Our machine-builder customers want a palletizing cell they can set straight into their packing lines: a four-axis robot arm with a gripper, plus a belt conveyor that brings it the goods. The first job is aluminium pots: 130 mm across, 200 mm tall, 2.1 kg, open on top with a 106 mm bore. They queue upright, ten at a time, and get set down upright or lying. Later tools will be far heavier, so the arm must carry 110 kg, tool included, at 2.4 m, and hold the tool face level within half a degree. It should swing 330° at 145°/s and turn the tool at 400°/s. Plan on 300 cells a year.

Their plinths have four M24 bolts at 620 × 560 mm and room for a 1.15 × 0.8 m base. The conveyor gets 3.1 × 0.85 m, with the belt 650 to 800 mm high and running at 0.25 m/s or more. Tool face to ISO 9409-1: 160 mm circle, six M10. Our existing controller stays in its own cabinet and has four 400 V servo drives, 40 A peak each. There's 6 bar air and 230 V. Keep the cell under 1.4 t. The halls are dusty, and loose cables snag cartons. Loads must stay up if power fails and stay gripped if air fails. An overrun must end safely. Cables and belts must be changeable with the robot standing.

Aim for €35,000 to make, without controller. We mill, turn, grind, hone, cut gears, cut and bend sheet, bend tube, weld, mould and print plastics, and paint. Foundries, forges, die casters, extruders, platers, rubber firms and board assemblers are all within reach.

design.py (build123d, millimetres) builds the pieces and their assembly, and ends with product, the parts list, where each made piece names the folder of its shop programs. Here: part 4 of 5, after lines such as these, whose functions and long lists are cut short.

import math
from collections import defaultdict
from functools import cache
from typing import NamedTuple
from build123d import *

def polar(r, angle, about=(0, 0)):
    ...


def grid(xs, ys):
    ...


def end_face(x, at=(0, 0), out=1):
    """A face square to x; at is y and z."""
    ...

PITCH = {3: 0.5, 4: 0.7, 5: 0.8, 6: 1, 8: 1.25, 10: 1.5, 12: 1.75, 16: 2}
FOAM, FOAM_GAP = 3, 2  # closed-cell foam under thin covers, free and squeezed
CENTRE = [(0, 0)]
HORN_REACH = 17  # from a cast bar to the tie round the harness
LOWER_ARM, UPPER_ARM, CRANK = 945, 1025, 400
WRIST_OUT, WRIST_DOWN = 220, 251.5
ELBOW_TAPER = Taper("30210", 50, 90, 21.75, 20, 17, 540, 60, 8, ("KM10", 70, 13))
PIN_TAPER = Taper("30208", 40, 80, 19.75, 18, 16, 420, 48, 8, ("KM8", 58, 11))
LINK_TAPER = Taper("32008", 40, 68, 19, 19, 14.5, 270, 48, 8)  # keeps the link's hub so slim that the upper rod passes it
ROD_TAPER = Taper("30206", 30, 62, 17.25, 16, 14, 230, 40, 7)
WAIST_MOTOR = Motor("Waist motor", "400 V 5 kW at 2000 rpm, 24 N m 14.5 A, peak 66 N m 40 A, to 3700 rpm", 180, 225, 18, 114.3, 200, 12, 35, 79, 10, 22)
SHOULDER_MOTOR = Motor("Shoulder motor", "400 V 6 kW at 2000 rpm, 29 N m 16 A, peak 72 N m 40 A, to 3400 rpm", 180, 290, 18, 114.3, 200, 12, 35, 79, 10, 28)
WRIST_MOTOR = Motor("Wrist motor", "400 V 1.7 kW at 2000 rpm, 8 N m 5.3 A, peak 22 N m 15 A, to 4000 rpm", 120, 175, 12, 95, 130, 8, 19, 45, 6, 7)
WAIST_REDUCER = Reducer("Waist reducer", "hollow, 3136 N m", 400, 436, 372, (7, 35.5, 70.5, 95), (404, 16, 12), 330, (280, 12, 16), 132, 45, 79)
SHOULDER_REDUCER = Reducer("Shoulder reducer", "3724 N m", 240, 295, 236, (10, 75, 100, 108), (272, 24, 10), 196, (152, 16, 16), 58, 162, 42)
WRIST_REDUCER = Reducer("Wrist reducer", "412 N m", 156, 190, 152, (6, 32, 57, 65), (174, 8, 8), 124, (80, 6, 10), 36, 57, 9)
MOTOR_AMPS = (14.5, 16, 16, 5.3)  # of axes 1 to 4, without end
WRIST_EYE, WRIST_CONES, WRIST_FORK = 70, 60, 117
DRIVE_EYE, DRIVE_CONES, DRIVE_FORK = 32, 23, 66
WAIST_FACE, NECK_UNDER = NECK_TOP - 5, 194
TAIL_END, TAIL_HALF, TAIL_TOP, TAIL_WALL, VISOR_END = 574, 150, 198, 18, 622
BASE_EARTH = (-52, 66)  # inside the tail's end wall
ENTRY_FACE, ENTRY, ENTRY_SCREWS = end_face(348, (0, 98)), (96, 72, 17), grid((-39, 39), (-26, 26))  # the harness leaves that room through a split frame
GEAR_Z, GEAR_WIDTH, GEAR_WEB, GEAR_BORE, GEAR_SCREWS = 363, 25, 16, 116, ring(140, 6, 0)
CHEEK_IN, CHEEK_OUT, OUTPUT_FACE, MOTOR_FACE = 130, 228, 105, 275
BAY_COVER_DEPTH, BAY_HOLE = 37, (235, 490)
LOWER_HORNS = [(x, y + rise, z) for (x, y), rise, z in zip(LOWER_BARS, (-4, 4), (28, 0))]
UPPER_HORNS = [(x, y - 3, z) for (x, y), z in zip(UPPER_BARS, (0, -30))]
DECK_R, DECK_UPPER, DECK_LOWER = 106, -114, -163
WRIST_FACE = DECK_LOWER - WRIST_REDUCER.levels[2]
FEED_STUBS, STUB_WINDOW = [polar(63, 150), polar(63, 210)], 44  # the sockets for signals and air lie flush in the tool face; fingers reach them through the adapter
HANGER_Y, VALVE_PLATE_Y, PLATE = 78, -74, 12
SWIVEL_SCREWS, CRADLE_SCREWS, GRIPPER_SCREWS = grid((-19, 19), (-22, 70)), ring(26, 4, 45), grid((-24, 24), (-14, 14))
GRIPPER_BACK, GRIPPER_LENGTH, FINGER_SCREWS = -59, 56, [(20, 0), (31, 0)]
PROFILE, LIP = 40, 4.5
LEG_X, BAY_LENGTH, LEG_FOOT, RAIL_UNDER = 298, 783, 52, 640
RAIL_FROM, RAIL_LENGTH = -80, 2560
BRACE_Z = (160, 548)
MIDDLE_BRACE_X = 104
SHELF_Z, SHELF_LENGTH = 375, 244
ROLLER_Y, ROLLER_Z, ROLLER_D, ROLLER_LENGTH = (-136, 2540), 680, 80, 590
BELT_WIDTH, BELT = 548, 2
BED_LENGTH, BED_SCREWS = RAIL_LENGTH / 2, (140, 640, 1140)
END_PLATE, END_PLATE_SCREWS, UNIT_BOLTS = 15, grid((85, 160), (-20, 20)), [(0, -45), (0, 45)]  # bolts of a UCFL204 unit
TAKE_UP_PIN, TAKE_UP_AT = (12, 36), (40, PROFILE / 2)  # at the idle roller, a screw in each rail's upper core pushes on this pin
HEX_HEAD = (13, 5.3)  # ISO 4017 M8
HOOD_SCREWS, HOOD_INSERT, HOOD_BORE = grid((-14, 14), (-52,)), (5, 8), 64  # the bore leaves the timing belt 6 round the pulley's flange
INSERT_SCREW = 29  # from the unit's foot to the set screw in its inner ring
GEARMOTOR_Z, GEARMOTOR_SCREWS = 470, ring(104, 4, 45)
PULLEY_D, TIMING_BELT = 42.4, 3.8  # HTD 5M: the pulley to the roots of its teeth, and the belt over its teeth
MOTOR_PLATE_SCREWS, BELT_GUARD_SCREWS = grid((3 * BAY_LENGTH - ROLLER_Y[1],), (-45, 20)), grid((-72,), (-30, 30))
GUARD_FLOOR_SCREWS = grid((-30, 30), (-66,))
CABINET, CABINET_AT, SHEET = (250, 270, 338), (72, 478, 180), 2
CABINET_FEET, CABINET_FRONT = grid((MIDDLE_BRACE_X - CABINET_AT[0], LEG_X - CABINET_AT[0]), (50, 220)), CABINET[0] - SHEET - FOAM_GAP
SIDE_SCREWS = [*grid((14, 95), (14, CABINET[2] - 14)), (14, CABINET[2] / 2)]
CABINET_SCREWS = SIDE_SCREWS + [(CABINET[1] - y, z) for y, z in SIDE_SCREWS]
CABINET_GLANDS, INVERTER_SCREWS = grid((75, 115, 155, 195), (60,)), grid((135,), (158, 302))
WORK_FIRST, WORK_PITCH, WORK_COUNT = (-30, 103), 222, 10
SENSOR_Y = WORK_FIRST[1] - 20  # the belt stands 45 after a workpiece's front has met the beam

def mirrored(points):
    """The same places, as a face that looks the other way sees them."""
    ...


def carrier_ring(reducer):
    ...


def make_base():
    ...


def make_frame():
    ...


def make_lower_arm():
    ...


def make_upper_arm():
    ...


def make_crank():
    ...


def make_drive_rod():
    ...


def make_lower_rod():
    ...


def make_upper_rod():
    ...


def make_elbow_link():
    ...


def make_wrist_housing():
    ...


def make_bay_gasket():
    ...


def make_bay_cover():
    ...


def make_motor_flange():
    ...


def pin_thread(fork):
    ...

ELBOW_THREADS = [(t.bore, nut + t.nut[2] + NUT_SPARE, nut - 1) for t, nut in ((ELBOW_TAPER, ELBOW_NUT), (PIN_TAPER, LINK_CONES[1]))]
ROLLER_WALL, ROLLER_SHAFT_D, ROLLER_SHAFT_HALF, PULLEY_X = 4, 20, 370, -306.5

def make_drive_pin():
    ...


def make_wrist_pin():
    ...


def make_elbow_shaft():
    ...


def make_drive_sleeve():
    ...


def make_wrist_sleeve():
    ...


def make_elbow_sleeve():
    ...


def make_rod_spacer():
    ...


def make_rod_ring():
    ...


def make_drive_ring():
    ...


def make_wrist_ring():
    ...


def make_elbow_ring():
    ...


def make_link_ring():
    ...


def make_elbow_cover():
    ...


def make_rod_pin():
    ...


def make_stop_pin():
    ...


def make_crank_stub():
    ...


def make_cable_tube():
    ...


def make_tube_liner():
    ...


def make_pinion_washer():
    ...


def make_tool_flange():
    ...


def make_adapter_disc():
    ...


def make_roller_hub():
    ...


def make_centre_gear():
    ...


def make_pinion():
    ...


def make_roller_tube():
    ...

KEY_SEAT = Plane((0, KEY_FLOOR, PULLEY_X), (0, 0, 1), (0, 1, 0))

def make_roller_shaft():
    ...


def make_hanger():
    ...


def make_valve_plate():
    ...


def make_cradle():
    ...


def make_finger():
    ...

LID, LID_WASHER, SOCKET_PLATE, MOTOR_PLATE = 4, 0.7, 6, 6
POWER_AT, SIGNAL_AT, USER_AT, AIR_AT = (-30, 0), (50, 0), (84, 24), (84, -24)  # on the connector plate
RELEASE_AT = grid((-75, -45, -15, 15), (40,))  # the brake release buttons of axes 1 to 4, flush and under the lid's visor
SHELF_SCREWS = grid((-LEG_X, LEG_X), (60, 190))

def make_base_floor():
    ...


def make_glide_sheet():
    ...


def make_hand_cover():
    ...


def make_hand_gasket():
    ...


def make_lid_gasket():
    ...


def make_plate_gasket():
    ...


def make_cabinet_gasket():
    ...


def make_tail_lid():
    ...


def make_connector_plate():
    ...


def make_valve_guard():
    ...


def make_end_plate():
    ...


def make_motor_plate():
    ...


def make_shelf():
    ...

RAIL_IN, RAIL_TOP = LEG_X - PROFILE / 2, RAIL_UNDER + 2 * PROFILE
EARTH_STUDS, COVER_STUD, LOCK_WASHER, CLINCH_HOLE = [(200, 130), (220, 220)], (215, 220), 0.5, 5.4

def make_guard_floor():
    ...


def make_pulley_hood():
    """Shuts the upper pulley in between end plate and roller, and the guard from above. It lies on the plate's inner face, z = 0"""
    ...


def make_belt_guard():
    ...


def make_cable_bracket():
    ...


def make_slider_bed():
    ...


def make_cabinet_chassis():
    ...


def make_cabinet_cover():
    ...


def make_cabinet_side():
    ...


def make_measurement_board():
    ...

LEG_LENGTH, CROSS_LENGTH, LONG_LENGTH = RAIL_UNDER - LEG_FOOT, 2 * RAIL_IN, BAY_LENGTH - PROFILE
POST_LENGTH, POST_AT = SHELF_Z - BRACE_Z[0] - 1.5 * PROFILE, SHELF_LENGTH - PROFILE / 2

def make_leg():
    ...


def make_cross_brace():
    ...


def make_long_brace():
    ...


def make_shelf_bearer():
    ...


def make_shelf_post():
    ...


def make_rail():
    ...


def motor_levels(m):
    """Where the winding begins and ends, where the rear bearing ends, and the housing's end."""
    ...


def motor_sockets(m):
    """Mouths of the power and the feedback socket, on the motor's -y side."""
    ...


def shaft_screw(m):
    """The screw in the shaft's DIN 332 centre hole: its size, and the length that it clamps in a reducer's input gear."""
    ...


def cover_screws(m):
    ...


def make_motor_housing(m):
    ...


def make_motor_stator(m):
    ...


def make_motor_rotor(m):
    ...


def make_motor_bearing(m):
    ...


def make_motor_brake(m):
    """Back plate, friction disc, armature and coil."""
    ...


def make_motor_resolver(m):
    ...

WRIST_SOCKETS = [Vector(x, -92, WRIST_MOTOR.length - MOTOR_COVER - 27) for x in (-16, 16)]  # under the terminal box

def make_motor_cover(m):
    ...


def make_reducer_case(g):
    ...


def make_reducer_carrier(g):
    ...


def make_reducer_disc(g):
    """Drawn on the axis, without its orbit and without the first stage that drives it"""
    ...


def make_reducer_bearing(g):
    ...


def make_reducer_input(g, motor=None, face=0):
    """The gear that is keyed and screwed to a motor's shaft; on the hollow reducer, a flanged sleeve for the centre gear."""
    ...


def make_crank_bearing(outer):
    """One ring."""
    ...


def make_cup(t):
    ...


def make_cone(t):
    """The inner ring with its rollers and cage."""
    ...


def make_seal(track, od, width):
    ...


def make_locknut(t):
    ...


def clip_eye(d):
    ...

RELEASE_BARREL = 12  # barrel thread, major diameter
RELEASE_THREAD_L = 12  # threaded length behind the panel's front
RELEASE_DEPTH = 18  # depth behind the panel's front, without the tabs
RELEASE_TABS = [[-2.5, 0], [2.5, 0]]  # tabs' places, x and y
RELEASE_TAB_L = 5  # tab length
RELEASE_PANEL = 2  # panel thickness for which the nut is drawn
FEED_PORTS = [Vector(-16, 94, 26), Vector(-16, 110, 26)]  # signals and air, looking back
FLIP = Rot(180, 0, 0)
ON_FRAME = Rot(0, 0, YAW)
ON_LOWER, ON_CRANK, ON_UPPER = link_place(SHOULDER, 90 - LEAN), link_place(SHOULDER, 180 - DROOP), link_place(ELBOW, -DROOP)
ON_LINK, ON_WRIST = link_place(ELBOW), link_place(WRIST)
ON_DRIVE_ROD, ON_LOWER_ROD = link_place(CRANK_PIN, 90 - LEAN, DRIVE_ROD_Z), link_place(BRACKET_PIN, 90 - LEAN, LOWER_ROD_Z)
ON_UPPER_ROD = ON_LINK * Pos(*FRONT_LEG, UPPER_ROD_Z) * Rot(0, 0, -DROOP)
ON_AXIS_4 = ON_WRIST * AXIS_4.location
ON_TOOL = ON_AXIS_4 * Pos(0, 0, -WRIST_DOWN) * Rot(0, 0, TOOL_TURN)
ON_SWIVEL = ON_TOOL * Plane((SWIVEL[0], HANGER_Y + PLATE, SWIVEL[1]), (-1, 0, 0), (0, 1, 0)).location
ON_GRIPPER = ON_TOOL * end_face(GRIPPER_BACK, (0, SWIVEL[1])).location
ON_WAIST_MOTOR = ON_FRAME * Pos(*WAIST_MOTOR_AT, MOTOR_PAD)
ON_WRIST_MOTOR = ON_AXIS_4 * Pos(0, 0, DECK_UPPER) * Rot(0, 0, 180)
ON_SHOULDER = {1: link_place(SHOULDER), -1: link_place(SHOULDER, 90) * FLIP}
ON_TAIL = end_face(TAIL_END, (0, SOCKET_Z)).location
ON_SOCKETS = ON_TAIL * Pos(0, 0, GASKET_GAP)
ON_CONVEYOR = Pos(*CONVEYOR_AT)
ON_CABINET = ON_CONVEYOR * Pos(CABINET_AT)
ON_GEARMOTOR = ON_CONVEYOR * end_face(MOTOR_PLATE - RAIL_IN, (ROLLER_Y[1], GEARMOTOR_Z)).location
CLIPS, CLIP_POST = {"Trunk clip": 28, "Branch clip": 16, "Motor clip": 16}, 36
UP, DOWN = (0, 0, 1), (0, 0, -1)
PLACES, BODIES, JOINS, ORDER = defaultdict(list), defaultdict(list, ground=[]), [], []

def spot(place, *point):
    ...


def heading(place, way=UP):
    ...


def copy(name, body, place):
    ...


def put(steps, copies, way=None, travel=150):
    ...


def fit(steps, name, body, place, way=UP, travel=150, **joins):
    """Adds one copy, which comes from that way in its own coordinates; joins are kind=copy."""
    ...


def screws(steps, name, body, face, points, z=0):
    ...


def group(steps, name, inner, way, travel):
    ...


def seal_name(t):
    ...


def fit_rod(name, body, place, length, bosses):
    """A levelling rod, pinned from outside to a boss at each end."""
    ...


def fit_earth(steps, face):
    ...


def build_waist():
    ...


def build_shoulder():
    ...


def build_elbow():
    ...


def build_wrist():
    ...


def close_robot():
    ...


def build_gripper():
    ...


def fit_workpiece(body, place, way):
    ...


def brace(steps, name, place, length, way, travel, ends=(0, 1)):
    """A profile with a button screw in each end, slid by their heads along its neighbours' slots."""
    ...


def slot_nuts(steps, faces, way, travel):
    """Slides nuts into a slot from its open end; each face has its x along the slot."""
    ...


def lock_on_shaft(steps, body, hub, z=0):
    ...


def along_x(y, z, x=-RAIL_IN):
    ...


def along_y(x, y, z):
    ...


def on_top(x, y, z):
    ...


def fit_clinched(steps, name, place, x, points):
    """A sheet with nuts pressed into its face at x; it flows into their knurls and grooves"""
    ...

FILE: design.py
def build_conveyor_frame():
    low, high = BRACE_Z
    feet = [on_top(CABINET_AT[0] + x, CABINET_AT[1] + y, CABINET_AT[2]) for x, y in CABINET_FEET]
    for x, y in grid((-LEG_X, LEG_X), [k * BAY_LENGTH for k in range(4)]):
        steps, floor = [], ON_CONVEYOR * Pos(x, y)
        fit(steps, "Levelling foot", "ground", floor * Rot(0, 0, 45))  # its anchors lie clear of the braces above
        fit(steps, "Nut M12", "ground", floor * Pos(0, 0, LEG_FOOT - 6))
        leg = fit(steps, "Leg", "ground", floor * Pos(0, 0, LEG_FOOT))
        screws(steps, "Button screw M8x20", "ground", floor, CENTRE, RAIL_UNDER + LIP)
        group(ORDER, leg.lower(), steps, UP, 50)
    grate = []
    brace(grate, "Long brace", along_y(MIDDLE_BRACE_X, PROFILE / 2, low), LONG_LENGTH, UP, 50)
    slot_nuts(grate, feet[:2], (0, 1, 0), 300)
    for y in (0, BAY_LENGTH):
        brace(grate, "Cross brace", along_x(y, low), CROSS_LENGTH, (-1, 0, 0), 250)
    group(ORDER, "grate", grate, UP, 540)
    for x in (-LEG_X, LEG_X):
        side = []
        brace(side, "Long brace", along_y(x, PROFILE / 2, low), LONG_LENGTH, UP, 50)
        if x > 0:
            slot_nuts(side, feet[2:], (0, 1, 0), 300)
        brace(side, "Shelf post", ON_CONVEYOR * Pos(x, SHELF_LENGTH, low + PROFILE / 2), POST_LENGTH, (0, -1, 0), 300)
        brace(side, "Shelf bearer", along_y(x, PROFILE / 2, SHELF_Z - PROFILE / 2), SHELF_LENGTH, (0, -1, 0), 80, ends=(0,))
        slot_nuts(side, [on_top(*p, SHELF_Z) for p in SHELF_SCREWS if p[0] == x], (0, 1, 0), 250)
        group(ORDER, f"shelf side {x}", side, UP, 540)
        brace(ORDER, "Long brace", along_y(x, 2 * BAY_LENGTH + PROFILE / 2, low), LONG_LENGTH, UP, 540)
    for k in (2, 3):
        brace(ORDER, "Cross brace", along_x(k * BAY_LENGTH, low), CROSS_LENGTH, UP, 540)
    slot_nuts(ORDER, [ON_GEARMOTOR * Pos(*p, -MOTOR_PLATE) * Rot(0, 0, 90) for p in MOTOR_PLATE_SCREWS], UP, 250)
    fit(ORDER, "Shelf", "ground", ON_CONVEYOR * Pos(0, 0, SHELF_Z))
    screws(ORDER, "Button screw M8x12", "ground", ON_CONVEYOR, SHELF_SCREWS, SHELF_Z + SHEET)
    cabinet, back = [], ON_CABINET * end_face(SHEET).location
    chassis = fit_clinched(cabinet, "Cabinet chassis", ON_CABINET, 0, INVERTER_SCREWS + EARTH_STUDS)
    for place in (ON_CABINET, ON_CABINET * Pos(0, *CABINET[1:]) * FLIP):
        steps = []
        wall = fit_clinched(steps, "Cabinet side", place, CABINET_FRONT - SHEET, SIDE_SCREWS)
        group(cabinet, wall.lower(), steps, (1, 0, 0), 260)
        JOINS.append([wall, chassis, "weld"])
    JOINS.append(["Cabinet side-1", "Cabinet side-2", "weld"])
    fit(cabinet, "Inverter", "ground", back, travel=260)
    screws(cabinet, "Screw M4x8", "ground", back, INVERTER_SCREWS, 4)
    for at in EARTH_STUDS:
        fit_earth(cabinet, back * Pos(*at))
    put(cabinet, [copy("Cable gland", "ground", back * Pos(*p, -SHEET) * FLIP) for p in CABINET_GLANDS], (-1, 0, 0))
    put(cabinet, [copy("Gland nut", "ground", back * Pos(*p)) for p in CABINET_GLANDS], (1, 0, 0), 40)
    group(ORDER, "cabinet", cabinet, UP, 100)
    for x, y in CABINET_FEET:  # in through the front
        screw = copy("Button screw M8x12", "ground", ON_CABINET * Pos(x, y, SHEET))
        ORDER.append({"put": [screw], "path": [[0, 0, 60], [CABINET[0], 0, 0]]})
    for k in range(4):
        brace(ORDER, "Cross brace", along_x(k * BAY_LENGTH, high), CROSS_LENGTH, UP, 150)


def fit_roller_end(steps, body, place, way, out):
    """An end plate with its bearing slides onto a roller's shaft."""
    end, face = [], place * Pos(0, 0, END_PLATE)
    end_plate = fit(end, "End plate", "ground", face * FLIP if way == out else place)
    if out < 0:
        fit(end, "Take-up pin", "ground", face * Pos(TAKE_UP_AT[0], way * TAKE_UP_AT[1]) * FLIP, travel=40, press=end_plate)
    put(end, [copy("Bearing unit", "ground", face), insert := copy("Bearing insert", body, face)], heading(face))
    screws(end, "Screw M10x25", "ground", face, UNIT_BOLTS, 11)
    group(steps, insert.lower(), end, heading(face), 80)
    lock_on_shaft(steps, body, face, INSERT_SCREW)


def fit_timing_belt(place):
    """While its end plate is off, the hood lies open. With the motor plate pushed up 16 in the leg's slot, the endless belt is slipped
    over both pulleys' flanges and into the hood; the plate is then drawn down to tension it. It is changed in the same way."""
    steps = []
    hood = fit(steps, "Pulley hood", "ground", place)
    for at in HOOD_SCREWS:
        fit(steps, "Hood insert", "ground", place * Pos(*at), travel=20, press=hood)
    group(ORDER, "pulley hood", steps, heading(place), 110)
    belt = along_x(ROLLER_Y[1], (ROLLER_Z + GEARMOTOR_Z) / 2, PULLEY_X) * Rot(0, 0, 90)
    ORDER.append({"put": [copy("Timing belt", "ground", belt)], "in_place": "wound"})


def build_conveyor_belt():
    beds, plates, sections = {}, {}, (RAIL_FROM, RAIL_FROM + BED_LENGTH)
    bed_screws = [start + y for start, y in grid(sections, BED_SCREWS)]
    for way in (-1, 1):
        fit(ORDER, "Rail", "ground", along_y(way * LEG_X, RAIL_FROM, RAIL_UNDER + PROFILE), travel=RAIL_LENGTH)
        beds[way] = ON_CONVEYOR * end_face(way * RAIL_IN, (0, RAIL_TOP - 20), -way).location
        slot_nuts(ORDER, [beds[way] * Pos(y, 0) for y in bed_screws], (0, 1, 0), RAIL_LENGTH)
        for y, inward in zip(ROLLER_Y, (1, -1)):
            plates[way, y] = ON_CONVEYOR * Plane((way * (LEG_X + PROFILE / 2), y, ROLLER_Z), (0, inward, 0), (way, 0, 0)).location
            slot_nuts(ORDER, [plates[way, y] * Pos(*p) for p in END_PLATE_SCREWS], (0, -inward, 0), 150)
        head = (TAKE_UP_AT[0] + TAKE_UP_PIN[0] / 2 + HEX_HEAD[1], way * TAKE_UP_AT[1], -PROFILE / 2)
        fit(ORDER, "Take-up screw", "ground", plates[way, ROLLER_Y[0]] * Plane(head, UP, (-1, 0, 0)).location, travel=60)
    sensor = on_top(-LEG_X, SENSOR_Y + 23, RAIL_TOP)
    slot_nuts(ORDER, [sensor], (0, -1, 0), SENSOR_Y + 120)
    for y in sections:
        JOINS.append(["Belt-1", fit(ORDER, "Slider bed", "ground", ON_CONVEYOR * Pos(0, y), travel=60), "rests"])
    for face in beds.values():
        screws(ORDER, "Button screw M8x12", "ground", face, grid(bed_screws, (0,)), SHEET)
    drive = []
    fit(drive, "Motor plate", "ground", ON_GEARMOTOR * Pos(0, 0, -MOTOR_PLATE))
    put(drive, [copy("Gearmotor", "ground", ON_GEARMOTOR), copy("Gearmotor shaft", "belt drive", ON_GEARMOTOR)], (1, 0, 0))
    screws(drive, "Screw M8x16", "ground", ON_GEARMOTOR * FLIP, GEARMOTOR_SCREWS, MOTOR_PLATE)
    fit(drive, "Pulley", "belt drive", along_x(ROLLER_Y[1], GEARMOTOR_Z, PULLEY_X), DOWN)
    lock_on_shaft(drive, "belt drive", PLACES["Pulley"][-1])
    group(ORDER, "belt drive", drive, (0, 1, 0), 100)
    screws(ORDER, "Screw M8x16", "ground", ON_GEARMOTOR, MOTOR_PLATE_SCREWS)
    for y, body, out in zip(ROLLER_Y, ("idle roller", "drive roller"), (-1, 1)):
        steps, axis = [], along_x(y, ROLLER_Z, 0)
        shaft = fit(steps, "Roller shaft", body, axis)
        hubs = [fit(steps, "Roller hub", body, end * Pos(0, 0, ROLLER_LENGTH / 2 - 18), weld=shaft) for end in (axis, axis * FLIP)]  # MAG fillet welds
        shell = fit(steps, "Roller tube", body, axis, travel=700)
        JOINS.extend([hub, shell, "weld"] for hub in hubs)
        if out > 0:
            fit(steps, "Key", body, axis * KEY_SEAT.location)
            fit(steps, "Pulley", body, axis * Pos(0, 0, PULLEY_X), DOWN)
            lock_on_shaft(steps, body, PLACES["Pulley"][-1])
        fit_roller_end(steps, body, plates[1, y], 1, out)
        group(ORDER, body, steps, (0, out, 0), 200)
        # The take-up screws push the idle roller's plates out by up to 15, to 500 N a strand and to track the belt; the plates' screws then clamp them.
        screws(ORDER, "Screw M8x25", "ground", plates[1, y], END_PLATE_SCREWS, END_PLATE)
        if out > 0:
            fit_timing_belt(plates[-1, y])
        fit_roller_end(ORDER, body, plates[-1, y], -1, out)
        screws(ORDER, "Screw M8x25", "ground", plates[-1, y], END_PLATE_SCREWS, END_PLATE)
    screws(ORDER, "Screw M4x25", "ground", plates[-1, ROLLER_Y[1]], HOOD_SCREWS, END_PLATE)
    ORDER.append({"put": [copy("Belt", "ground", along_x(sum(ROLLER_Y) / 2, ROLLER_Z, 0))], "in_place": "wound"})  # led round, and hot-spliced
    for name in ("Belt guard", "Guard floor"):
        fit(ORDER, name, "ground", ON_GEARMOTOR * Pos(0, 0, -MOTOR_PLATE), DOWN, 60)
    screws(ORDER, "Screw M4x8", "ground", ON_GEARMOTOR * FLIP, BELT_GUARD_SCREWS + mirrored(GUARD_FLOOR_SCREWS), MOTOR_PLATE + SHEET)
    for k, x in ((1, -137), (2, -137), (1, -210)):
        fit(ORDER, "Cable clip", "ground", ON_CONVEYOR * Pos(x, k * BAY_LENGTH, BRACE_Z[1] - PROFILE / 2) * FLIP, travel=30, glue=f"Cross brace-{k + 5}")
    for y in (520, 260):
        fit(ORDER, "Cable clip", "ground", ON_CONVEYOR * Pos(-LEG_X, y, RAIL_UNDER) * FLIP, travel=30, glue="Rail-1")
    fit(ORDER, "Part sensor", "ground", sensor * Rot(0, 0, -90), travel=40)
    screws(ORDER, "Button screw M8x12", "ground", sensor, CENTRE, 2)
    door, front = [], ON_CABINET * end_face(CABINET[0] - SHEET).location
    cover, inside = fit(door, "Cabinet cover", "ground", front), front * Pos(*COVER_STUD) * FLIP
    fit(door, "Earth stud", "ground", inside * Pos(0, 0, -SHEET), DOWN, 20, press=cover)
    fit(door, "Lock washer", "ground", inside, travel=20)
    fit(door, "Earth nut", "ground", inside * Pos(0, 0, LOCK_WASHER + 1), travel=20)
    fit(door, "Cabinet gasket", "ground", front * Pos(0, 0, -FOAM), DOWN, 30)
    group(ORDER, "cabinet cover", door, (1, 0, 0), 60)
    screws(ORDER, "Screw M4x10", "ground", front, CABINET_SCREWS, SHEET)
    for k in range(WORK_COUNT):
        pot = fit_workpiece("ground", ON_CONVEYOR * Pos(WORK_FIRST[0], WORK_FIRST[1] + k * WORK_PITCH, RAIL_TOP + BELT), UP)
        JOINS.append([pot, "Belt-1", "rests"])


def build_cell():
    build_waist()
    build_shoulder()
    build_elbow()
    build_wrist()
    fit_rod("Lower rod", "lower rod", ON_LOWER_ROD, LOWER_ARM, ("frame", "elbow link"))
    fit_rod("Upper rod", "upper rod", ON_UPPER_ROD, UPPER_ARM, ("elbow link", "wrist"))
    close_robot()
    build_gripper()
    build_conveyor_frame()
    build_conveyor_belt()


def copies(name, piece):
    return [place * piece for place in PLACES[name]]


# ---------------------------------------------------------------- Wiring
# The robot's controller stands in a cabinet of its own and is left out; its cables end at the base's connector plate.
#   400 V from the controller's four drives: Power socket -> axis 1 (14.5 A), axes 2 and 3 (16 A; all 40 A at peak) and axis 4 (5.3 A, peak 15), each with its earth. The base has an earth screw of its own.
#   24 V from the controller, fused there at 4 A: Signal socket -> measurement board J1, with RS-485 and the brake line of the controller's contactor.
#   Board J2 to J5 -> resolver and brake (0.8 A; axis 4, 0.5 A) of axes 1 to 4. A suppressor diode on each coil lets its brake close at once.
#   Excitation, sine, cosine and brake each have a twisted pair with its own screen; the screens end at the board, on the frame.
#   Board J6, fused at 3.5 A -> the four release buttons on the connector plate; each lifts one brake while it is held.
#   With the 24 V off, the board's cell pulses the resolvers, so that the motors' turns are still counted.
#   24 V 0.2 A and one IO-Link line: User socket -> feed-through -> valve block, which reports its pressure switch, the two jaw sensors and the
#   swivel's two end sensors. The robot waits for the swivel's end, and stops when the pressure falls.
#   With no current the valves keep the jaws spread, and with no air the gripper's check valve and spring do, so that the workpiece stays gripped.
#   230 V 2 A mains -> inverter -> the conveyor's gearmotor (0.7 A). The inverter's 24 V output feeds the part sensor, and it runs only
#   while that gives 24 V for a free pick point: a workpiece there, or a broken wire, stops the belt whatever the controller asks.
#   The controller's stop circuit drops the drives' and the brakes' contactors, and both safe-torque-off inputs of the inverter.
#   The cell works behind its user's fence, whose gate is in that circuit
COLOURS = ["white", "brown", "green", "yellow", "grey", "pink", "blue", "red", "black"]
AHEAD, BACK, LEFT, RIGHT = (1, 0, 0), (-1, 0, 0), (0, 1, 0), (0, -1, 0)


def end(on, by, place, at, out, row=None, **more):
    return {"on": on, "by": by, "at": spot(place, *at), "out": heading(place, out), **({"row": heading(place, row)} if row else {}), **more}


def clipped(name, number):
    place = PLACES[name][number - 1]
    return {"by": f"{name}-{number}", "at": spot(place, *clip_eye(CLIPS[name])), "along": heading(place, AHEAD)}


def tied(on, place, horn, off):
    return {"tie": on, "at": spot(place * Pos(horn), HORN_REACH, *off), "along": heading(place, AHEAD)}


def sleeved(*run):
    return {"via": list(run), "cover": "braid"}


def led(place, *points):
    return [spot(place, *p) for p in points]


def cable(kind, start, finish, nets, amps, colours=COLOURS, pins=(range(1, 10), range(1, 10)), **more):
    amps = amps if isinstance(amps, list) else [amps] * len(nets)
    return {"kind": kind, "from": start, "to": finish, "cores": [[net, str(a), str(b), colour, load] for net, a, b, colour, load in zip(nets, *pins, colours, amps)], **more}


def motor_cable(kind, start, finish, tag, amps):
    return cable(kind, start, finish, [f"U{tag}", f"V{tag}", f"W{tag}", "PE"], [amps] * 3 + [0], ["brown", "black", "grey", "green-yellow"])


def hose(start, finish, d=4):
    return {"kind": "PU hose 4x2.5" if d == 4 else "PU hose 6x4", "d": d, "from": start, "to": finish}


# Axis 1 winds up a flat loop of the trunk on the base's floor, like a clock spring. Its cables lie loose in a braided sleeve, and are laid with no twist at the axis' zero.
TRUNK_LOOP = [[*polar(r, -angle), z] for r, angle, z in ((300, 3, 85), (255, 40, 50), (255, 90, 32), (255, 140, 32), (250, 190, 32), (235, 240, 32), (180, 285, 36), (75, 320, 90))]
TOOL_NETS, TOOL_COLOURS, TOOL_PINS = ["TOOL_24V", "TOOL_0V", "IO_LINK"], ["brown", "blue", "black", "white"], (1, 3, 4)  # IEC 61131-9, port class A

def robot_harness():
    motors = [("Waist motor housing-1", ON_WAIST_MOTOR, motor_sockets(WAIST_MOTOR), RIGHT, "M23"), ("Shoulder motor housing-1", ON_SHOULDER[1] * Pos(0, 0, MOTOR_FACE), motor_sockets(SHOULDER_MOTOR), RIGHT, "M23"),
              ("Shoulder motor housing-2", ON_SHOULDER[-1] * Pos(0, 0, MOTOR_FACE), motor_sockets(SHOULDER_MOTOR), RIGHT, "M23"), ("Wrist motor cover-1", ON_WRIST_MOTOR, WRIST_SOCKETS, DOWN, "M17")]
    sockets, feed = ON_SOCKETS * Pos(0, 0, SOCKET_PLATE), ON_AXIS_4 * Pos(0, 0, -WRIST_DOWN)
    ends = {"signal": end("Signal socket-1", "solder", sockets, (*SIGNAL_AT, -14), DOWN, AHEAD, pitch=2.5), "user": end("User socket-1", "solder", sockets, (*USER_AT, -14), DOWN, AHEAD, pitch=2),
            "air": end("Air inlet-1", "fitting", sockets, (*AIR_AT, -14), DOWN), "link": {"board": "Measurement board-1", "ref": "J1", "keyed": "a peg in its empty way 8"},
            "release": {"board": "Measurement board-1", "ref": "J6"}, "fan": {"by": "strip", "at": spot(sockets, -25, 32, -95), "along": AHEAD},
            "tool": end("Feed-through stator-1", "M12 4", feed, FEED_PORTS[0], BACK), "tool air": end("Feed-through stator-1", "fitting", feed, FEED_PORTS[1], BACK)}
    cables = [cable("3x2x0.5 screened robot cable", "signal", "link", ["+24V", "GND", "BRAKES", "GND", "BUS_A", "BUS_B", "SCREEN"], [1, 1.5, 3, 1.5, 0.1, 0.1, 0],
                    pins=(range(1, 8), (1, 5, 2, 6, 3, 7, 4)), d=8),
              cable("3x0.34 robot cable", "user", "tool", TOOL_NETS, 0.2, TOOL_COLOURS, (TOOL_PINS, TOOL_PINS)), hose("air", "tool air", 6),
              cable("8x0.25 robot cable", "release", "fan", [net for k in range(1, 5) for net in ("RELEASE", f"BRAKE{k}")], 0.8)]
    wires = [[net, f"fan.{k}", f"button {(int(k) + 1) // 2}.{2 - int(k) % 2}", "0.25 mm2 " + colour, amps] for net, k, _, colour, amps in cables[-1]["cores"]]
    for k, (on, place, (power, feedback), out, plug) in enumerate(motors, 1):
        ends |= {f"drive {k}": end("Power socket-1", "ferrule", sockets, (POWER_AT[0] + 20 * k - 50, 0, -24), DOWN, LEFT, pitch=6), f"motor {k}": end(on, plug + " 4", place, power, out),
                 f"resolver {k}": end(on, plug + " 9", place, feedback, out), f"board {k}": {"board": "Measurement board-1", "ref": f"J{k + 1}", "keyed": "numbered sleeves"},
                 f"button {k}": end(f"Release switch-{k}", "solder", sockets, (*RELEASE_AT[k - 1], -RELEASE_DEPTH - RELEASE_TAB_L), DOWN, AHEAD, pitch=math.dist(*RELEASE_TABS))}
        cables += [motor_cable(("4x0.75" if k == 4 else "4x4") + " PTFE screened robot cable", f"drive {k}", f"motor {k}", k, MOTOR_AMPS[k - 1]),
                   cable("4x2x0.25 pair-screened robot cable", f"board {k}", f"resolver {k}", f"EXC{k} GND SIN{k} SIN{k}_RTN COS{k} COS{k}_RTN BRAKE{k} GND SCREEN".split(),
                         [0.01] * 6 + [0.8, 0.8, 0], pins=((1, 6, 2, 7, 3, 8, 5, 10, 4), range(1, 10)), d=7.4)]
    holds = {"base": {"by": "Cable entry-1", "at": spot(ENTRY_FACE.location, 0, 0, ENTRY[2] / 2), "along": AHEAD}, "trunk": clipped("Trunk clip", 1),
             **{name: clipped("Branch clip", k) for k, name in enumerate(("riser", "boom", "wrist"), 1)}, **{f"clip {k}": clipped("Motor clip", k) for k in (1, 2, 3)},
             **{f"lower {k}": tied("Lower arm-1", ON_LOWER, horn, (13.5 * (-1) ** k, 0)) for k, horn in enumerate(LOWER_HORNS, 1)},
             **{f"upper {k}": tied("Upper arm-1", ON_UPPER, horn, (-13.5, 0)) for k, horn in enumerate(UPPER_HORNS, 1)}}
    grommet = [led(ON_FRAME, *[(x, y, z) for y in (CHEEK_IN + 24, CHEEK_IN - 6)]) for x, z in (polar(9, turn, BAY_HOLE) for turn in (180, 240, 300, 120, 0, 60))]
    runs = [*[[f"drive {k}", length, "base"] for k, length in enumerate((218, 212, 208, 208), 1)], ["signal", 226, "base"], ["user", 244, "base"], ["air", 240, "base"],
            ["base", 160, "fan"], *[["fan", 100, f"button {k}"] for k in range(1, 5)], ["release", 315, *grommet[5], "trunk"],
            sleeved("base", 1860, *TRUNK_LOOP, [0, 0, 220], *led(ON_FRAME, (-10, 0, 380), (40, 0, 462)), "trunk"),
            ["link", 300, *grommet[0], "trunk"], ["trunk", 165, "clip 2"], ["trunk", 170, "riser"],
            ["trunk", 185, *led(ON_FRAME, (202, -57, 476)), "clip 1"], ["trunk", 185, *led(ON_FRAME, (202, 57, 470)), "clip 3"],
            ["board 1", 430, *grommet[1], *led(ON_FRAME, (225, 0, 450), (190, -92, 455)), "clip 1"], ["board 2", 385, *grommet[2], *led(ON_FRAME, (245, 0, 440)), "clip 2"],
            ["board 3", 260, *grommet[3], *led(ON_FRAME, (195, 100, 474)), "clip 3"], ["board 4", 318, *grommet[4], "riser"],
            ["clip 1", 335, "motor 1"], ["clip 1", 290, "resolver 1"],
            ["clip 2", 270, *led(ON_FRAME, (228, -205, 490)), "motor 2"], ["clip 2", 280, *led(ON_FRAME, (250, -205, 490)), "resolver 2"],
            ["clip 3", 435, *led(ON_FRAME, (52, 150, 510), (32, 270, 660)), "motor 3"], ["clip 3", 490, *led(ON_FRAME, (36, 150, 510), (16, 270, 660)), "resolver 3"],
            sleeved("riser", 550, *led(ON_LOWER, (0, 10, 28)), "lower 1"), sleeved("lower 1", 275, "lower 2"),
            sleeved("lower 2", 675, *led(ON_LOWER, (780, -40, 0)), *led(ON_UPPER, (78, -10, 0), (130, 90, 0)), "upper 1"), sleeved("upper 1", 322, "upper 2"),
            sleeved("upper 2", 200, *led(ON_UPPER, (650, 57, -68)), "boom"), sleeved("boom", 460, *led(ON_WRIST, (0, 5, -145)), "wrist"),
            ["wrist", 190, "motor 4"], ["wrist", 165, "resolver 4"], ["wrist", 185, "tool"], ["wrist", 195, "tool air"]]
    return {"name": "Manipulator", "after": "@connector plate", "ends": ends, "holds": holds, "runs": runs, "cables": cables, "wires": wires}


def base_earth():
    ends = {"a": end("Power socket-1", "ferrule", ON_SOCKETS, (POWER_AT[0] + 39, 13, SOCKET_PLATE - 24), DOWN),
            "b": end("Base-1", "ring M4", ON_TAIL, (*BASE_EARTH, -TAIL_WALL - LOCK_WASHER), AHEAD, DOWN)}
    return {"name": "Base earth", "after": "@connector plate", "ends": ends, "runs": [["a", 110, "b"]], "wires": [["PE", "a.1", "b.1", "4 mm2 green-yellow"]]}


def gripper_harnesses():
    valves, back = "Valve block-1", VALVE_PLATE_Y + PLATE
    stubs = [(*p, 0) for p in FEED_STUBS]
    leads = [("Valve lead", end("Feed-through rotor-1", "M8 4", ON_TOOL, stubs[0], DOWN), end(valves, "spring", ON_TOOL, (8, back + 42, -70), LEFT, AHEAD, pitch=2.5), [110],
              cable("3x0.25 cable", "a", "b", TOOL_NETS, 0.2, TOOL_COLOURS, (TOOL_PINS, (1, 2, 3)))),
             ("Valve air", end("Feed-through rotor-1", "fitting", ON_TOOL, stubs[1], DOWN), end(valves, "fitting", ON_TOOL, (-26, back + 20, -66), BACK), [83], hose("a", "b")),
             ("Jaw sensors", end(valves, "mould", ON_TOOL, (-36, back + 2, -54), RIGHT), end("Gripper body-1", "mould", ON_GRIPPER, (-39, -11, 8), BACK),
              [255, *led(ON_TOOL, (-48, -130, -122))], cable("4x0.14 robot cable", "a", "b", [*TOOL_NETS[:2], "JAWS_OPEN", "JAWS_SHUT"], 0.02, TOOL_COLOURS, d=3.2)),
             ("Swivel sensors", end(valves, "spring", ON_TOOL, (10, back + 25, -34), LEFT, AHEAD, pitch=2.5), end("Swivel body-1", "mould", ON_SWIVEL, (0, 84, 28), LEFT),
              [245, *led(ON_TOOL, (-40, 80, -24))], cable("4x0.14 cable", "a", "b", [*TOOL_NETS[:2], "SWIVEL_OUT", "SWIVEL_DOWN"], 0.02, TOOL_COLOURS, d=3.2))]
    for k in (0, 1):
        leads += [(f"Swivel air {k + 1}", end(valves, "fitting", ON_TOOL, (-18 + 10 * k, back + 25, -34), LEFT), end("Swivel body-1", "fitting", ON_SWIVEL, (10 - 20 * k, 84, 20), LEFT),
                   [200 + 15 * k, *led(ON_TOOL, (-32, 80, -36 + 8 * k))], hose("a", "b")),
                  (f"Gripper air {k + 1}", end(valves, "fitting", ON_TOOL, (-36, back + 2, -70 - 14 * k), RIGHT), end("Gripper body-1", "fitting", ON_GRIPPER, (-39, 11 * k, 8), BACK),
                   [220 - 25 * k, *led(ON_TOOL, (-44, -120 + 8 * k, -128))], hose("a", "b"))]
    return [{"name": name, "after": "Gripper body-1", "ends": {"a": a, "b": b}, "runs": [["a", *way, "b"]], "cables": [lead]} for name, a, b, way, lead in leads]


def conveyor_harnesses():
    def harness(name, k, far, lead, ties, way):
        y, z = CABINET_GLANDS[k]
        terminals = end("Inverter-1", "ferrule", ON_CABINET, (85, INVERTER_SCREWS[0][0] + 20 * k - 30, 166), DOWN, AHEAD, pitch=5)
        holds = {"gland": {"by": f"Cable gland-{k + 1}", "at": spot(ON_CABINET, -8, y, z), "along": BACK}, **ties}
        return {"name": name, "after": "Part sensor-1", "ends": {"a": terminals, "b": far}, "holds": holds, "runs": [["a", 155, "gland", *way, "b"]], "cables": [lead]}

    def outside(k):
        return {"by": "open", "at": spot(ON_CABINET, -260, CABINET_GLANDS[k][0], 5 - CABINET_AT[2]), "out": AHEAD}

    def clips(*numbers):
        return {f"clip {k}": {"by": f"Cable clip-{k}", "at": spot(PLACES["Cable clip"][k - 1], 0, 0, 8), "along": LEFT} for k in numbers}

    earth = {"name": "Cabinet earth", "after": "Part sensor-1", "runs": [["a", 55, "b"]], "wires": [["PE", "a.1", "b.1", "1.5 mm2 green-yellow"]],
             "ends": {"a": end("Inverter-1", "ferrule", ON_CABINET, (25, 160, 166), DOWN), "b": end("Cabinet chassis-1", "ring M4", ON_CABINET, (SHEET + LOCK_WASHER, *EARTH_STUDS[0]), RIGHT, AHEAD)}}
    strap = {"name": "Cover earth", "after": "Part sensor-1", "runs": [["a", 380, *led(ON_CABINET, (120, 220, 90)), "b"]], "wires": [["PE", "a.1", "b.1", "2.5 mm2 flex green-yellow"]],
             "ends": {"a": end("Cabinet chassis-1", "ring M4", ON_CABINET, (SHEET + LOCK_WASHER, *EARTH_STUDS[1]), DOWN, AHEAD),
                      "b": end("Cabinet cover-1", "ring M4", ON_CABINET, (CABINET[0] - SHEET - LOCK_WASHER, *COVER_STUD), DOWN, BACK)}}
    return [harness("Conveyor mains", 0, outside(0), cable("3x1.5 cable", "a", "b", ["L", "N", "PE"], [2, 2, 0], ["brown", "blue", "green-yellow"]), {}, [375]),
            harness("Conveyor control", 1, outside(1), cable("6x0.5 cable", "a", "b", ["STO_1", "STO_2", "STO_0V", "RUN", "PART", "IO_0V"], 0.05), {}, [375]),
            harness("Conveyor motor", 2, end("Gearmotor-1", "M12 power 4", ON_GEARMOTOR, (-78, 0, 135), BACK), motor_cable("4x0.75 screened cable", "a", "b", "", 0.7),
                    clips(1, 2), [450, "clip 1", 785, "clip 2", 860]),
            harness("Conveyor sensor", 3, end("Part sensor-1", "M12 3", PLACES["Part sensor"][0], (-12, -23, 12), BACK, exit=DOWN), cable("3x0.5 screened cable", "a", "b", ["IO_24V", "IO_0V", "PART"], 0.05, ["brown", "blue", "black"], d=6.4),
                    clips(3, 4, 5), [520, *led(ON_CONVEYOR, (-110, 760, 330), (-200, 850, 480)), "clip 3", 320, "clip 4", 265, "clip 5", 270, *led(ON_CONVEYOR, (-332, SENSOR_Y + 30, 630))]), earth, strap]


def harnesses():
    return [robot_harness(), base_earth(), *gripper_harnesses(), *conveyor_harnesses()]


# ---------------------------------------------------------------- The list of pieces
PAINT, DARK = "#9c9da0 paint", "#55565a paint"
IRON, CAST_ALUMINIUM, ALUMINIUM, PROFILE_ALLOY, SHAFT_STEEL = "ductile iron", "aluminium A356", "aluminium 6061-T6", "aluminium 6063-T6", "alloy steel 42CrMo4"
MADE = [
    (IRON, PAINT, "Base, Frame, Upper arm, Crank, Drive rod, Motor flange"), (IRON, "#c4c5c8 paint", "Lower arm"),
    (IRON, DARK, "Lower rod"), (CAST_ALUMINIUM, DARK, "Upper rod"), (IRON, DARK, "Elbow link"), (CAST_ALUMINIUM, PAINT, "Wrist housing, Bay cover"),
    (SHAFT_STEEL, "blackened steel", "Elbow shaft, Drive pin, Wrist pin, Rod pin, Crank stub, Centre gear, Pinion, Drive sleeve, Wrist sleeve, Elbow sleeve, Rod spacer, Rod ring, Stop pin"),
    ("steel C45", "blackened steel", "Pinion washer, Tool flange, Finger, Drive ring, Wrist ring, Elbow ring, Link ring, Cable tube"),
    ("acetal (POM)", "black plastic", "Tube liner, Glide sheet"), ("PA12", "#38393c plastic", "Pulley hood"),
    (ALUMINIUM, "anodised aluminium", "Elbow cover, Adapter disc, Hanger, Valve plate, Cradle, Connector plate, Valve guard"),
    (PROFILE_ALLOY, "#3a3c42 paint", "Leg, Cross brace, Long brace, Shelf bearer, Shelf post, Rail"),
    ("mild steel S235", PAINT, "Tail lid, Hand cover, Shelf, Cabinet chassis, Cabinet cover, Cabinet side"), ("mild steel S235", "#24426b paint", "End plate, Motor plate, Belt guard, Guard floor"),
    ("mild steel S235", "zinc steel", "Cable bracket, Roller tube, Roller hub, Roller shaft"), ("galvanised steel DX51D", "zinc steel", "Slider bed, Base floor"), ("FR4", "green", "Measurement board"),
    ("rubber NBR", "black rubber", "Bay gasket, Lid gasket, Plate gasket"), ("foam", "black rubber", "Hand gasket, Cabinet gasket")]


def bought(name, material, finish, grams=None, threads=(), **more):
    return {"bought": name, "material": material, "finish": finish, **({"grams": round(grams)} if grams else {}), **({"threads": threads} if threads else {}), **more}


def threads(d, z0, z1, points=CENTRE, pitch=0, male=False):
    return [{"male": male, "d": d, "pitch": pitch or PITCH[d], "from": [*p, z0], "to": [*p, z1]} for p in points]


def hub_thread(outside, z=0):
    return [{"male": False, "d": 6, "pitch": PITCH[6], "from": [0, -outside / 2, z], "to": [0, -ROLLER_SHAFT_D / 2, z]}]


def motor_pieces(m):
    name, end, grams = f"AC servo motor {m.side} mm, {m.rating}, with resolver and a 24 V spring brake for its rated torque", motor_levels(m)[3], 1000 * m.kg
    return {m.name + " housing": bought(name, "aluminium", PAINT, 0.2 * grams, threads(5, end, end - 12, cover_screws(m))),
            m.name + " stator": bought(name, "electrical steel and copper", "copper", 0.39 * grams),
            m.name + " rotor": bought(name, "steel", "steel", 0.22 * grams, threads(shaft_screw(m)[0], -m.reach, 2.5 * shaft_screw(m)[0] - m.reach)),
            m.name + " bearing": bought(name, "bearing steel 100Cr6", "ground steel", 0.015 * grams),
            m.name + " brake": bought(name, "steel", "blackened steel", 0.12 * grams),
            m.name + " resolver": bought(name, "steel", "brass", 0.01 * grams),
            m.name + " cover": bought(f"rear cover with gasket of the {m.name.lower()}", "aluminium", PAINT, 0.03 * grams)}


def reducer_pieces(g):
    name, grams, screw, top = f"cycloidal reducer {g.flange} mm, {g.rating}, ratio {g.ratio}, with lip seal", 1000 * g.kg, g.carrier_holes[2], GEAR_Z - WAIST_FACE
    return {g.name + " case": bought(name, "hardened steel", "#77787c paint", 0.35 * grams),
            g.name + " carrier": bought(name, "hardened steel", "steel", 0.3 * grams, () if g is SHOULDER_REDUCER else threads(screw, 0, 2 * screw, carrier_ring(g))),
            g.name + " disc": bought(name, "bearing steel 100Cr6", "ground steel", 0.12 * grams),
            g.name + " bearing": bought(name, "bearing steel 100Cr6", "ground steel", 0.022 * grams),
            g.name + " input": bought(name, "hardened steel", "blackened steel", 0.06 * grams, threads(8, top, top - 16, GEAR_SCREWS) if g is WAIST_REDUCER else ())}


def taper_pieces(t):
    name = f"single-row taper roller bearing to ISO 355, {t.bore} x {t.od} x {t.width}"
    pieces = {"Cup " + t.name: bought(name, "bearing steel 100Cr6", "ground steel", t.grams / 3), "Cone " + t.name: bought(name, "bearing steel 100Cr6", "ground steel", 2 * t.grams / 3),
              seal_name(t): bought(f"rotary shaft seal {t.track} x {t.od} x {t.seal}, type A", "rubber NBR", "black rubber")}
    if t.nut:
        pieces["Locknut " + t.nut[0]] = bought(f"self-locking slotted nut with a spring-steel friction ring, M{t.bore}x1.5, {t.nut[1]} x {t.nut[2]}", "steel", "blackened steel", threads=threads(t.bore, 0, t.nut[2], pitch=1.5))
    return pieces


def piece_list():
    pieces = {name: {"folder": name.lower().replace(" ", "_"), "material": material, "finish": finish} for material, finish, names in MADE for name in names.split(", ")}
    for name, cut in (("Drive pin", [pin_thread(DRIVE_FORK)]), ("Wrist pin", [pin_thread(WRIST_FORK)]), ("Elbow shaft", ELBOW_THREADS)):
        pieces[name]["threads"] = [thread for size in cut for thread in threads(*size, pitch=1.5, male=True)]
    for make, sizes in ((motor_pieces, (WAIST_MOTOR, SHOULDER_MOTOR, WRIST_MOTOR)), (reducer_pieces, (WAIST_REDUCER, SHOULDER_REDUCER, WRIST_REDUCER)), (taper_pieces, (ELBOW_TAPER, PIN_TAPER, LINK_TAPER, ROD_TAPER))):
        for size in sizes:
            pieces.update(make(size))
    pieces.update({name: {"bought": ("ISO7380 " if name.startswith("Button") else "ISO4762 ") + name.split()[-1]} for name in PLACES if "crew M" in name})
    pieces.update({name: bought(name.replace("x", " x ") + ", NBR 70", "rubber NBR", "black rubber") for name in PLACES if name.startswith("O-ring")})
    crank_bearing, feed, unit = "ball bearing 6013-2RS, 65 x 100 x 18", "rotary feed-through, made to order, one air line 6 bar and a flat slip ring of 3 ways 2 A", "two-bolt flanged ball bearing, shaft 20, bolts 90 apart"
    swivel = "pneumatic rotary actuator, 90 degrees, 5 N m at 6 bar, with end stops and two end sensors"
    gripper = "three-jaw gripper with its pneumatic cylinder, 6 mm a jaw, 750 N at 6 bar, 200 N kept without air, with two jaw sensors, and a pilot-operated check valve with hand vent on the spreading side"
    gearmotor = "three-phase gear motor 230 V 120 W, ratio 20, 72 rpm, 13 N m"
    button = "panel push button 12 mm, momentary, flush, 2 A, IP67"
    return pieces | {
        "Crank bearing outer": bought(crank_bearing, "bearing steel 100Cr6", "ground steel", 260),
        "Crank bearing inner": bought(crank_bearing, "bearing steel 100Cr6", "ground steel", 180),
        "Seal 90": bought("rotary shaft seal 90 x 110 x 12, type AS with dust lip", "rubber NBR", "black rubber"),
        "Cap 80": bought("sealing end cap 80 x 7", "rubber NBR", PAINT), "Cap 62": bought("sealing end cap 62 x 7", "rubber NBR", PAINT),
        "Cap 68": bought("sealing end cap 68 x 7", "rubber NBR", PAINT), "Hole plug": bought("push-in sealing plug for a 6.6 hole", "rubber NBR", PAINT),
        "Oil plug": bought("screw plug DIN908 M10x1 with sealing ring", "steel", "zinc steel", threads=threads(10, 0, -8, pitch=1, male=True)),
        "Buffer": bought("polyurethane wedge buffer 80 x 56", "polyurethane", "#38393c plastic", 160),
        "Stop buffer": bought("polyurethane block buffer 100 x 36 x 44, 95 Shore A, on a steel foot", "polyurethane", "#38393c plastic", 275),
        "Back buffer": bought("polyurethane block buffer 100 x 36 x 55, 95 Shore A, on a steel foot", "polyurethane", "#38393c plastic", 320),
        "Stop pad": bought("polyurethane saddle buffer 84 x 84", "polyurethane", "#38393c plastic", 260),
        **{name: bought(f"P-clip {d} mm, rubber-lined steel, M8", "steel", "zinc steel") for name, d in CLIPS.items()},
        "Cable clip": bought("self-adhesive cable clip, 7 mm", "PA6", "black plastic"),
        "Clip post": bought(f"spacer sleeve 18 x 8.4 x {CLIP_POST}", "steel", "zinc steel"),
        "Grommet": bought("split cable grommet, hole 40", "rubber NBR", "black rubber"),  # its insert closes round each of the six cables; drawn with one bore
        "Cable entry": bought("split cable entry frame with gasket and clamping grommets, 8 ways, IP65", "PA6", "black plastic", 90),
        "Power socket": bought("heavy-duty bulkhead connector 16B, four modules of 4 pins, and earth, 690 V 40 A, with gasket, IP65", "aluminium", "grey paint", 210),
        "Signal socket": bought("M23 panel connector, 12 pins, 7 A, with O-ring, IP67", "brass", "nickel", 60, threads(20, 0, -14, pitch=1.5, male=True)),
        "User socket": bought("M12 panel connector, 4 pins, 4 A, with O-ring, IP67", "brass", "nickel", 25, threads(16, 0, -14, pitch=1.5, male=True)),
        "Air inlet": bought("bulkhead push-in fitting M16x1.5 for 6 mm hose, with O-ring", "brass", "nickel", 30, threads(16, 0, -14, pitch=1.5, male=True)),
        "Release switch": bought(button, "stainless steel 304", "stainless steel", 5, threads(RELEASE_BARREL, 0, -RELEASE_THREAD_L, pitch=0.75, male=True)),
        "Release button": bought(button, "stainless steel 304", "stainless steel", 1),
        "Release nut": bought(button, "nickel brass", "nickel", 1, threads(RELEASE_BARREL, -RELEASE_PANEL, -RELEASE_PANEL - 3, pitch=0.75)),
        "Feed-through stator": bought(feed, "aluminium", DARK, 650), "Feed-through rotor": bought(feed, "aluminium", DARK, 400),
        "Dowel": {"bought": "ISO2338 10x24"}, "Take-up pin": {"bought": "ISO2338 12x36"}, "Take-up screw": {"bought": "ISO4017 M8x40"},
        "Swivel body": bought(swivel, "aluminium", "#7a3fa8 paint", 620), "Swivel table": bought(swivel, "steel", "steel", 220, threads(5, -PLATE - 2, -PLATE + 8, CRADLE_SCREWS)),
        "Valve block": bought("IO-Link manifold with two 5/2 solenoid valves 24 V 1 W, check valve, pressure switch and four sensor inputs", "aluminium", "black paint", 260),
        "Gripper body": bought(gripper, "aluminium", DARK, 740, threads(6, 0, 14, GRIPPER_SCREWS)),
        "Gripper jaw": bought(gripper, "hardened steel", "steel", 35, threads(4, GRIPPER_LENGTH + 3, GRIPPER_LENGTH - 8, FINGER_SCREWS)),
        "Workpiece": bought("customer's workpiece, grooved pot", "aluminium", "#c9c5c1 paint", 1650, prop=True),
        "Workpiece collar": bought("customer's workpiece, pressed-on collar", "aluminium", "#bdbb92 paint", 450, prop=True),
        "Levelling foot": bought("swivel foot with M12 stud held against 3 kN of pull, base 52, two lugs for M10 floor anchors 108 apart", "steel", "zinc steel", 320, threads(12, 28, 78, male=True)),
        "Nut M8": {"bought": "ISO4032 M8"}, "Nut M12": {"bought": "ISO4035 M12"},
        "Slot nut": bought("T-slot nut for profile, slot 8, M8", "mild steel", "zinc steel", 13, threads(8, 1.2, -6.4)),
        "Bearing unit": bought(unit, "cast iron", "#b8b6b0 paint", 330), "Bearing insert": bought(unit, "bearing steel 100Cr6", "ground steel", 140, hub_thread(34, INSERT_SCREW)),
        "Set screw": {"bought": "ISO4026 M6x6"}, "Earth screw": {"bought": "ISO4762 M4x10"}, "Lock washer": bought("serrated lock washer DIN 6798 A 4.3", "spring steel", "zinc steel"),
        "Earth stud": {"bought": "STUD M4x12"}, "Earth nut": {"bought": "ISO4032 M4"}, "Hood insert": {"bought": "INSERT M4x8"},
        "Lid washer": bought("serrated lock washer DIN 6798 A 6.4", "spring steel", "zinc steel"),
        "Clinch nut": bought("knurled self-clinching nut M4, for sheet from 1.4", "hardened steel", "zinc steel", threads=threads(4, -1.4, 2)),
        "Key": bought("parallel key DIN 6885 A 6 x 6 x 16", "steel C45", "steel"),
        "Pulley": bought("timing pulley HTD 5M, 30 teeth, bore 20 with keyway", "steel", "blackened steel", threads=hub_thread(PULLEY_D)),
        "Timing belt": bought("timing belt HTD 570-5M-15", "rubber CR", "black rubber"),
        "Belt": bought("conveyor belt, PVC on polyester fabric, 548 x 2", "rubber", "#3d7f46 plastic", 7000),
        "Gearmotor": bought(gearmotor, "aluminium", DARK, 4900, threads(8, 0, 16, GEARMOTOR_SCREWS)), "Gearmotor shaft": bought(gearmotor, "steel", "steel", 300),
        "Inverter": bought("frequency inverter 230 V 0.2 kW with fuse, 24 V output and two-channel safe torque off", "PC-ABS V0", "black plastic", 900),
        "Cable gland": bought("cable gland M16x1.5", "PA6", "grey plastic", 10, threads(16, 0, -9, pitch=1.5, male=True)),
        "Gland nut": bought("hex lock nut M16x1.5, 19 across flats, 2.8 high", "brass", "nickel", threads=threads(16, 0, 2.8, pitch=1.5)),
        "Part sensor": bought("photoelectric sensor 24 V, diffuse, normally closed, on its foot", "PBT-GF30", "black plastic", 30)}


def hinge(name, on, moves, place, way=UP, travel=None):
    return {"name": name, "type": "hinge", "on": on, "moves": moves, "at": spot(place), "axis": heading(place, way), **({"range": travel} if travel else {})}


def pin(a, b, place):
    return {"between": [a, b], "at": spot(place), "axis": heading(place, DOWN)}


def servo(joint, m, number, rated, peak, speed):
    return {"joint": joint, "by": [f"{m.name} stator-{number}", f"{m.name} rotor-{number}"], "rated": rated, "peak": peak, "speed": speed, "brake": True}


def geared(follows, drive, g, number, ratio):
    return {"follows": follows, "drive": drive, "ratio": ratio, "between": [f"{g.name} input-{number}", f"{g.name} carrier-{number}"], "unit": True}


if __name__ == "__main__":
    build_cell()
    assembly = Compound(children=[
        *copies("Base", make_base()),  # Base
        *copies("Frame", make_frame()),  # Frame
        *copies("Upper arm", make_upper_arm()),  # Upper arm
        *copies("Crank", make_crank()),  # Crank
        *copies("Drive rod", make_drive_rod()),  # Drive rod
        *copies("Motor flange", make_motor_flange()),  # Motor flange
        *copies("Lower arm", make_lower_arm()),  # Lower arm
        *copies("Lower rod", make_lower_rod()),  # Lower rod
        *copies("Upper rod", make_upper_rod()),  # Upper rod
        *copies("Elbow link", make_elbow_link()),  # Elbow link
        *copies("Wrist housing", make_wrist_housing()),  # Wrist housing
        *copies("Bay cover", make_bay_cover()),  # Bay cover
        *copies("Elbow shaft", make_elbow_shaft()),  # Elbow shaft
        *copies("Drive pin", make_drive_pin()),  # Drive pin
        *copies("Wrist pin", make_wrist_pin()),  # Wrist pin
        *copies("Rod pin", make_rod_pin()),  # Rod pin
        *copies("Crank stub", make_crank_stub()),  # Crank stub
        *copies("Centre gear", make_centre_gear()),  # Centre gear
        *copies("Pinion", make_pinion()),  # Pinion
        *copies("Drive sleeve", make_drive_sleeve()),  # Drive sleeve
        *copies("Wrist sleeve", make_wrist_sleeve()),  # Wrist sleeve
        *copies("Elbow sleeve", make_elbow_sleeve()),  # Elbow sleeve
        *copies("Rod spacer", make_rod_spacer()),  # Rod spacer
        *copies("Rod ring", make_rod_ring()),  # Rod ring
        *copies("Drive ring", make_drive_ring()),  # Drive ring
        *copies("Wrist ring", make_wrist_ring()),  # Wrist ring
        *copies("Elbow ring", make_elbow_ring()),  # Elbow ring
        *copies("Link ring", make_link_ring()),  # Link ring
        *copies("Stop pin", make_stop_pin()),  # Stop pin
        *copies("Pinion washer", make_pinion_washer()),  # Pinion washer
        *copies("Tool flange", make_tool_flange()),  # Tool flange
        *copies("Finger", make_finger()),  # Finger
        *copies("Cable tube", make_cable_tube()),  # Cable tube
        *copies("Elbow cover", make_elbow_cover()),  # Elbow cover
        *copies("Adapter disc", make_adapter_disc()),  # Adapter disc
        *copies("Hanger", make_hanger()),  # Hanger
        *copies("Valve plate", make_valve_plate()),  # Valve plate
        *copies("Cradle", make_cradle()),  # Cradle
        *copies("Connector plate", make_connector_plate()),  # Connector plate
        *copies("Valve guard", make_valve_guard()),  # Valve guard
        *copies("Leg", make_leg()),  # Leg
        *copies("Cross brace", make_cross_brace()),  # Cross brace
        *copies("Long brace", make_long_brace()),  # Long brace
        *copies("Shelf bearer", make_shelf_bearer()),  # Shelf bearer
        *copies("Shelf post", make_shelf_post()),  # Shelf post
        *copies("Rail", make_rail()),  # Rail
        *copies("Tail lid", make_tail_lid()),  # Tail lid
        *copies("Shelf", make_shelf()),  # Shelf
        *copies("Cabinet chassis", make_cabinet_chassis()),  # Cabinet chassis
        *copies("Cabinet cover", make_cabinet_cover()),  # Cabinet cover
        *copies("Cabinet side", make_cabinet_side()),  # Cabinet side
        *copies("End plate", make_end_plate()),  # End plate
        *copies("Motor plate", make_motor_plate()),  # Motor plate
        *copies("Belt guard", make_belt_guard()),  # Belt guard
        *copies("Guard floor", make_guard_floor()),  # Guard floor
        *copies("Pulley hood", make_pulley_hood()),  # Pulley hood
        *copies("Base floor", make_base_floor()),  # Base floor
        *copies("Cable bracket", make_cable_bracket()),  # Cable bracket
        *copies("Roller tube", make_roller_tube()),  # Roller tube
        *copies("Roller hub", make_roller_hub()),  # Roller hub
        *copies("Roller shaft", make_roller_shaft()),  # Roller shaft
        *copies("Slider bed", make_slider_bed()),  # Slider bed
        *copies("Measurement board", make_measurement_board()),  # Measurement board
        *copies("Bay gasket", make_bay_gasket()),  # Bay gasket
        *copies("Lid gasket", make_lid_gasket()),  # Lid gasket
        *copies("Plate gasket", make_plate_gasket()),  # Plate gasket
        *copies("Hand gasket", make_hand_gasket()),  # Hand gasket
        *copies("Cabinet gasket", make_cabinet_gasket()),  # Cabinet gasket
        *copies("Hand cover", make_hand_cover()),  # Hand cover
        *copies("Tube liner", make_tube_liner()),  # Tube liner
        *copies("Glide sheet", make_glide_sheet()),  # Glide sheet
        *copies("Waist motor housing", make_motor_housing(WAIST_MOTOR)),  # Waist motor housing
        *copies("Waist motor stator", make_motor_stator(WAIST_MOTOR)),  # Waist motor stator
        *copies("Waist motor rotor", make_motor_rotor(WAIST_MOTOR)),  # Waist motor rotor
        *copies("Waist motor bearing", make_motor_bearing(WAIST_MOTOR)),  # Waist motor bearing
        *copies("Waist motor brake", make_motor_brake(WAIST_MOTOR)),  # Waist motor brake
        *copies("Waist motor resolver", make_motor_resolver(WAIST_MOTOR)),  # Waist motor resolver
        *copies("Waist motor cover", make_motor_cover(WAIST_MOTOR)),  # Waist motor cover
        *copies("Waist reducer case", make_reducer_case(WAIST_REDUCER)),  # Waist reducer case
        *copies("Waist reducer carrier", make_reducer_carrier(WAIST_REDUCER)),  # Waist reducer carrier
        *copies("Waist reducer disc", make_reducer_disc(WAIST_REDUCER)),  # Waist reducer disc
        *copies("Waist reducer bearing", make_reducer_bearing(WAIST_REDUCER)),  # Waist reducer bearing
        *copies("Waist reducer input", make_reducer_input(WAIST_REDUCER)),  # Waist reducer input
        *copies("Shoulder motor housing", make_motor_housing(SHOULDER_MOTOR)),  # Shoulder motor housing
        *copies("Shoulder motor stator", make_motor_stator(SHOULDER_MOTOR)),  # Shoulder motor stator
        *copies("Shoulder motor rotor", make_motor_rotor(SHOULDER_MOTOR)),  # Shoulder motor rotor
        *copies("Shoulder motor bearing", make_motor_bearing(SHOULDER_MOTOR)),  # Shoulder motor bearing
        *copies("Shoulder motor brake", make_motor_brake(SHOULDER_MOTOR)),  # Shoulder motor brake
        *copies("Shoulder motor resolver", make_motor_resolver(SHOULDER_MOTOR)),  # Shoulder motor resolver
        *copies("Shoulder motor cover", make_motor_cover(SHOULDER_MOTOR)),  # Shoulder motor cover
        *copies("Shoulder reducer case", make_reducer_case(SHOULDER_REDUCER)),  # Shoulder reducer case
        *copies("Shoulder reducer carrier", make_reducer_carrier(SHOULDER_REDUCER)),  # Shoulder reducer carrier
        *copies("Shoulder reducer disc", make_reducer_disc(SHOULDER_REDUCER)),  # Shoulder reducer disc
        *copies("Shoulder reducer bearing", make_reducer_bearing(SHOULDER_REDUCER)),  # Shoulder reducer bearing
        *copies("Shoulder reducer input", make_reducer_input(SHOULDER_REDUCER, SHOULDER_MOTOR, MOTOR_FACE - OUTPUT_FACE)),  # Shoulder reducer input
        *copies("Wrist motor housing", make_motor_housing(WRIST_MOTOR)),  # Wrist motor housing
        *copies("Wrist motor stator", make_motor_stator(WRIST_MOTOR)),  # Wrist motor stator
        *copies("Wrist motor rotor", make_motor_rotor(WRIST_MOTOR)),  # Wrist motor rotor
        *copies("Wrist motor bearing", make_motor_bearing(WRIST_MOTOR)),  # Wrist motor bearing
        *copies("Wrist motor brake", make_motor_brake(WRIST_MOTOR)),  # Wrist motor brake
        *copies("Wrist motor resolver", make_motor_resolver(WRIST_MOTOR)),  # Wrist motor resolver
        *copies("Wrist motor cover", make_motor_cover(WRIST_MOTOR)),  # Wrist motor cover
        *copies("Wrist reducer case", make_reducer_case(WRIST_REDUCER)),  # Wrist reducer case
        *copies("Wrist reducer carrier", make_reducer_carrier(WRIST_REDUCER)),  # Wrist reducer carrier
        *copies("Wrist reducer disc", make_reducer_disc(WRIST_REDUCER)),  # Wrist reducer disc
        *copies("Wrist reducer bearing", make_reducer_bearing(WRIST_REDUCER)),  # Wrist reducer bearing
        *copies("Wrist reducer input", make_reducer_input(WRIST_REDUCER, WRIST_MOTOR, DECK_UPPER - WRIST_FACE)),  # Wrist reducer input
        *copies("Cup 30210", make_cup(ELBOW_TAPER)),  # Cup 30210
        *copies("Cone 30210", make_cone(ELBOW_TAPER)),  # Cone 30210
        *copies("Seal 60", make_seal(ELBOW_TAPER.track, ELBOW_TAPER.od, ELBOW_TAPER.seal)),  # Seal 60
        *copies("Locknut KM10", make_locknut(ELBOW_TAPER)),  # Locknut KM10
        *copies("Cup 30208", make_cup(PIN_TAPER)),  # Cup 30208
        *copies("Cone 30208", make_cone(PIN_TAPER)),  # Cone 30208
        *copies("Seal 48", make_seal(PIN_TAPER.track, PIN_TAPER.od, PIN_TAPER.seal)),  # Seal 48
        *copies("Locknut KM8", make_locknut(PIN_TAPER)),  # Locknut KM8
        *copies("Cup 32008", make_cup(LINK_TAPER)),  # Cup 32008
        *copies("Cone 32008", make_cone(LINK_TAPER)),  # Cone 32008
        *copies("Link seal", make_seal(LINK_TAPER.track, LINK_TAPER.od, LINK_TAPER.seal)),  # Link seal
        *copies("Cup 30206", make_cup(ROD_TAPER)),  # Cup 30206
        *copies("Cone 30206", make_cone(ROD_TAPER)),  # Cone 30206
        *copies("Seal 40", make_seal(ROD_TAPER.track, ROD_TAPER.od, ROD_TAPER.seal)),  # Seal 40
        *copies("Crank bearing outer", make_crank_bearing(outer=True)),  # Crank bearing outer

        *copies("Crank bearing inner", make_crank_bearing(outer=False)),  # Crank bearing inner
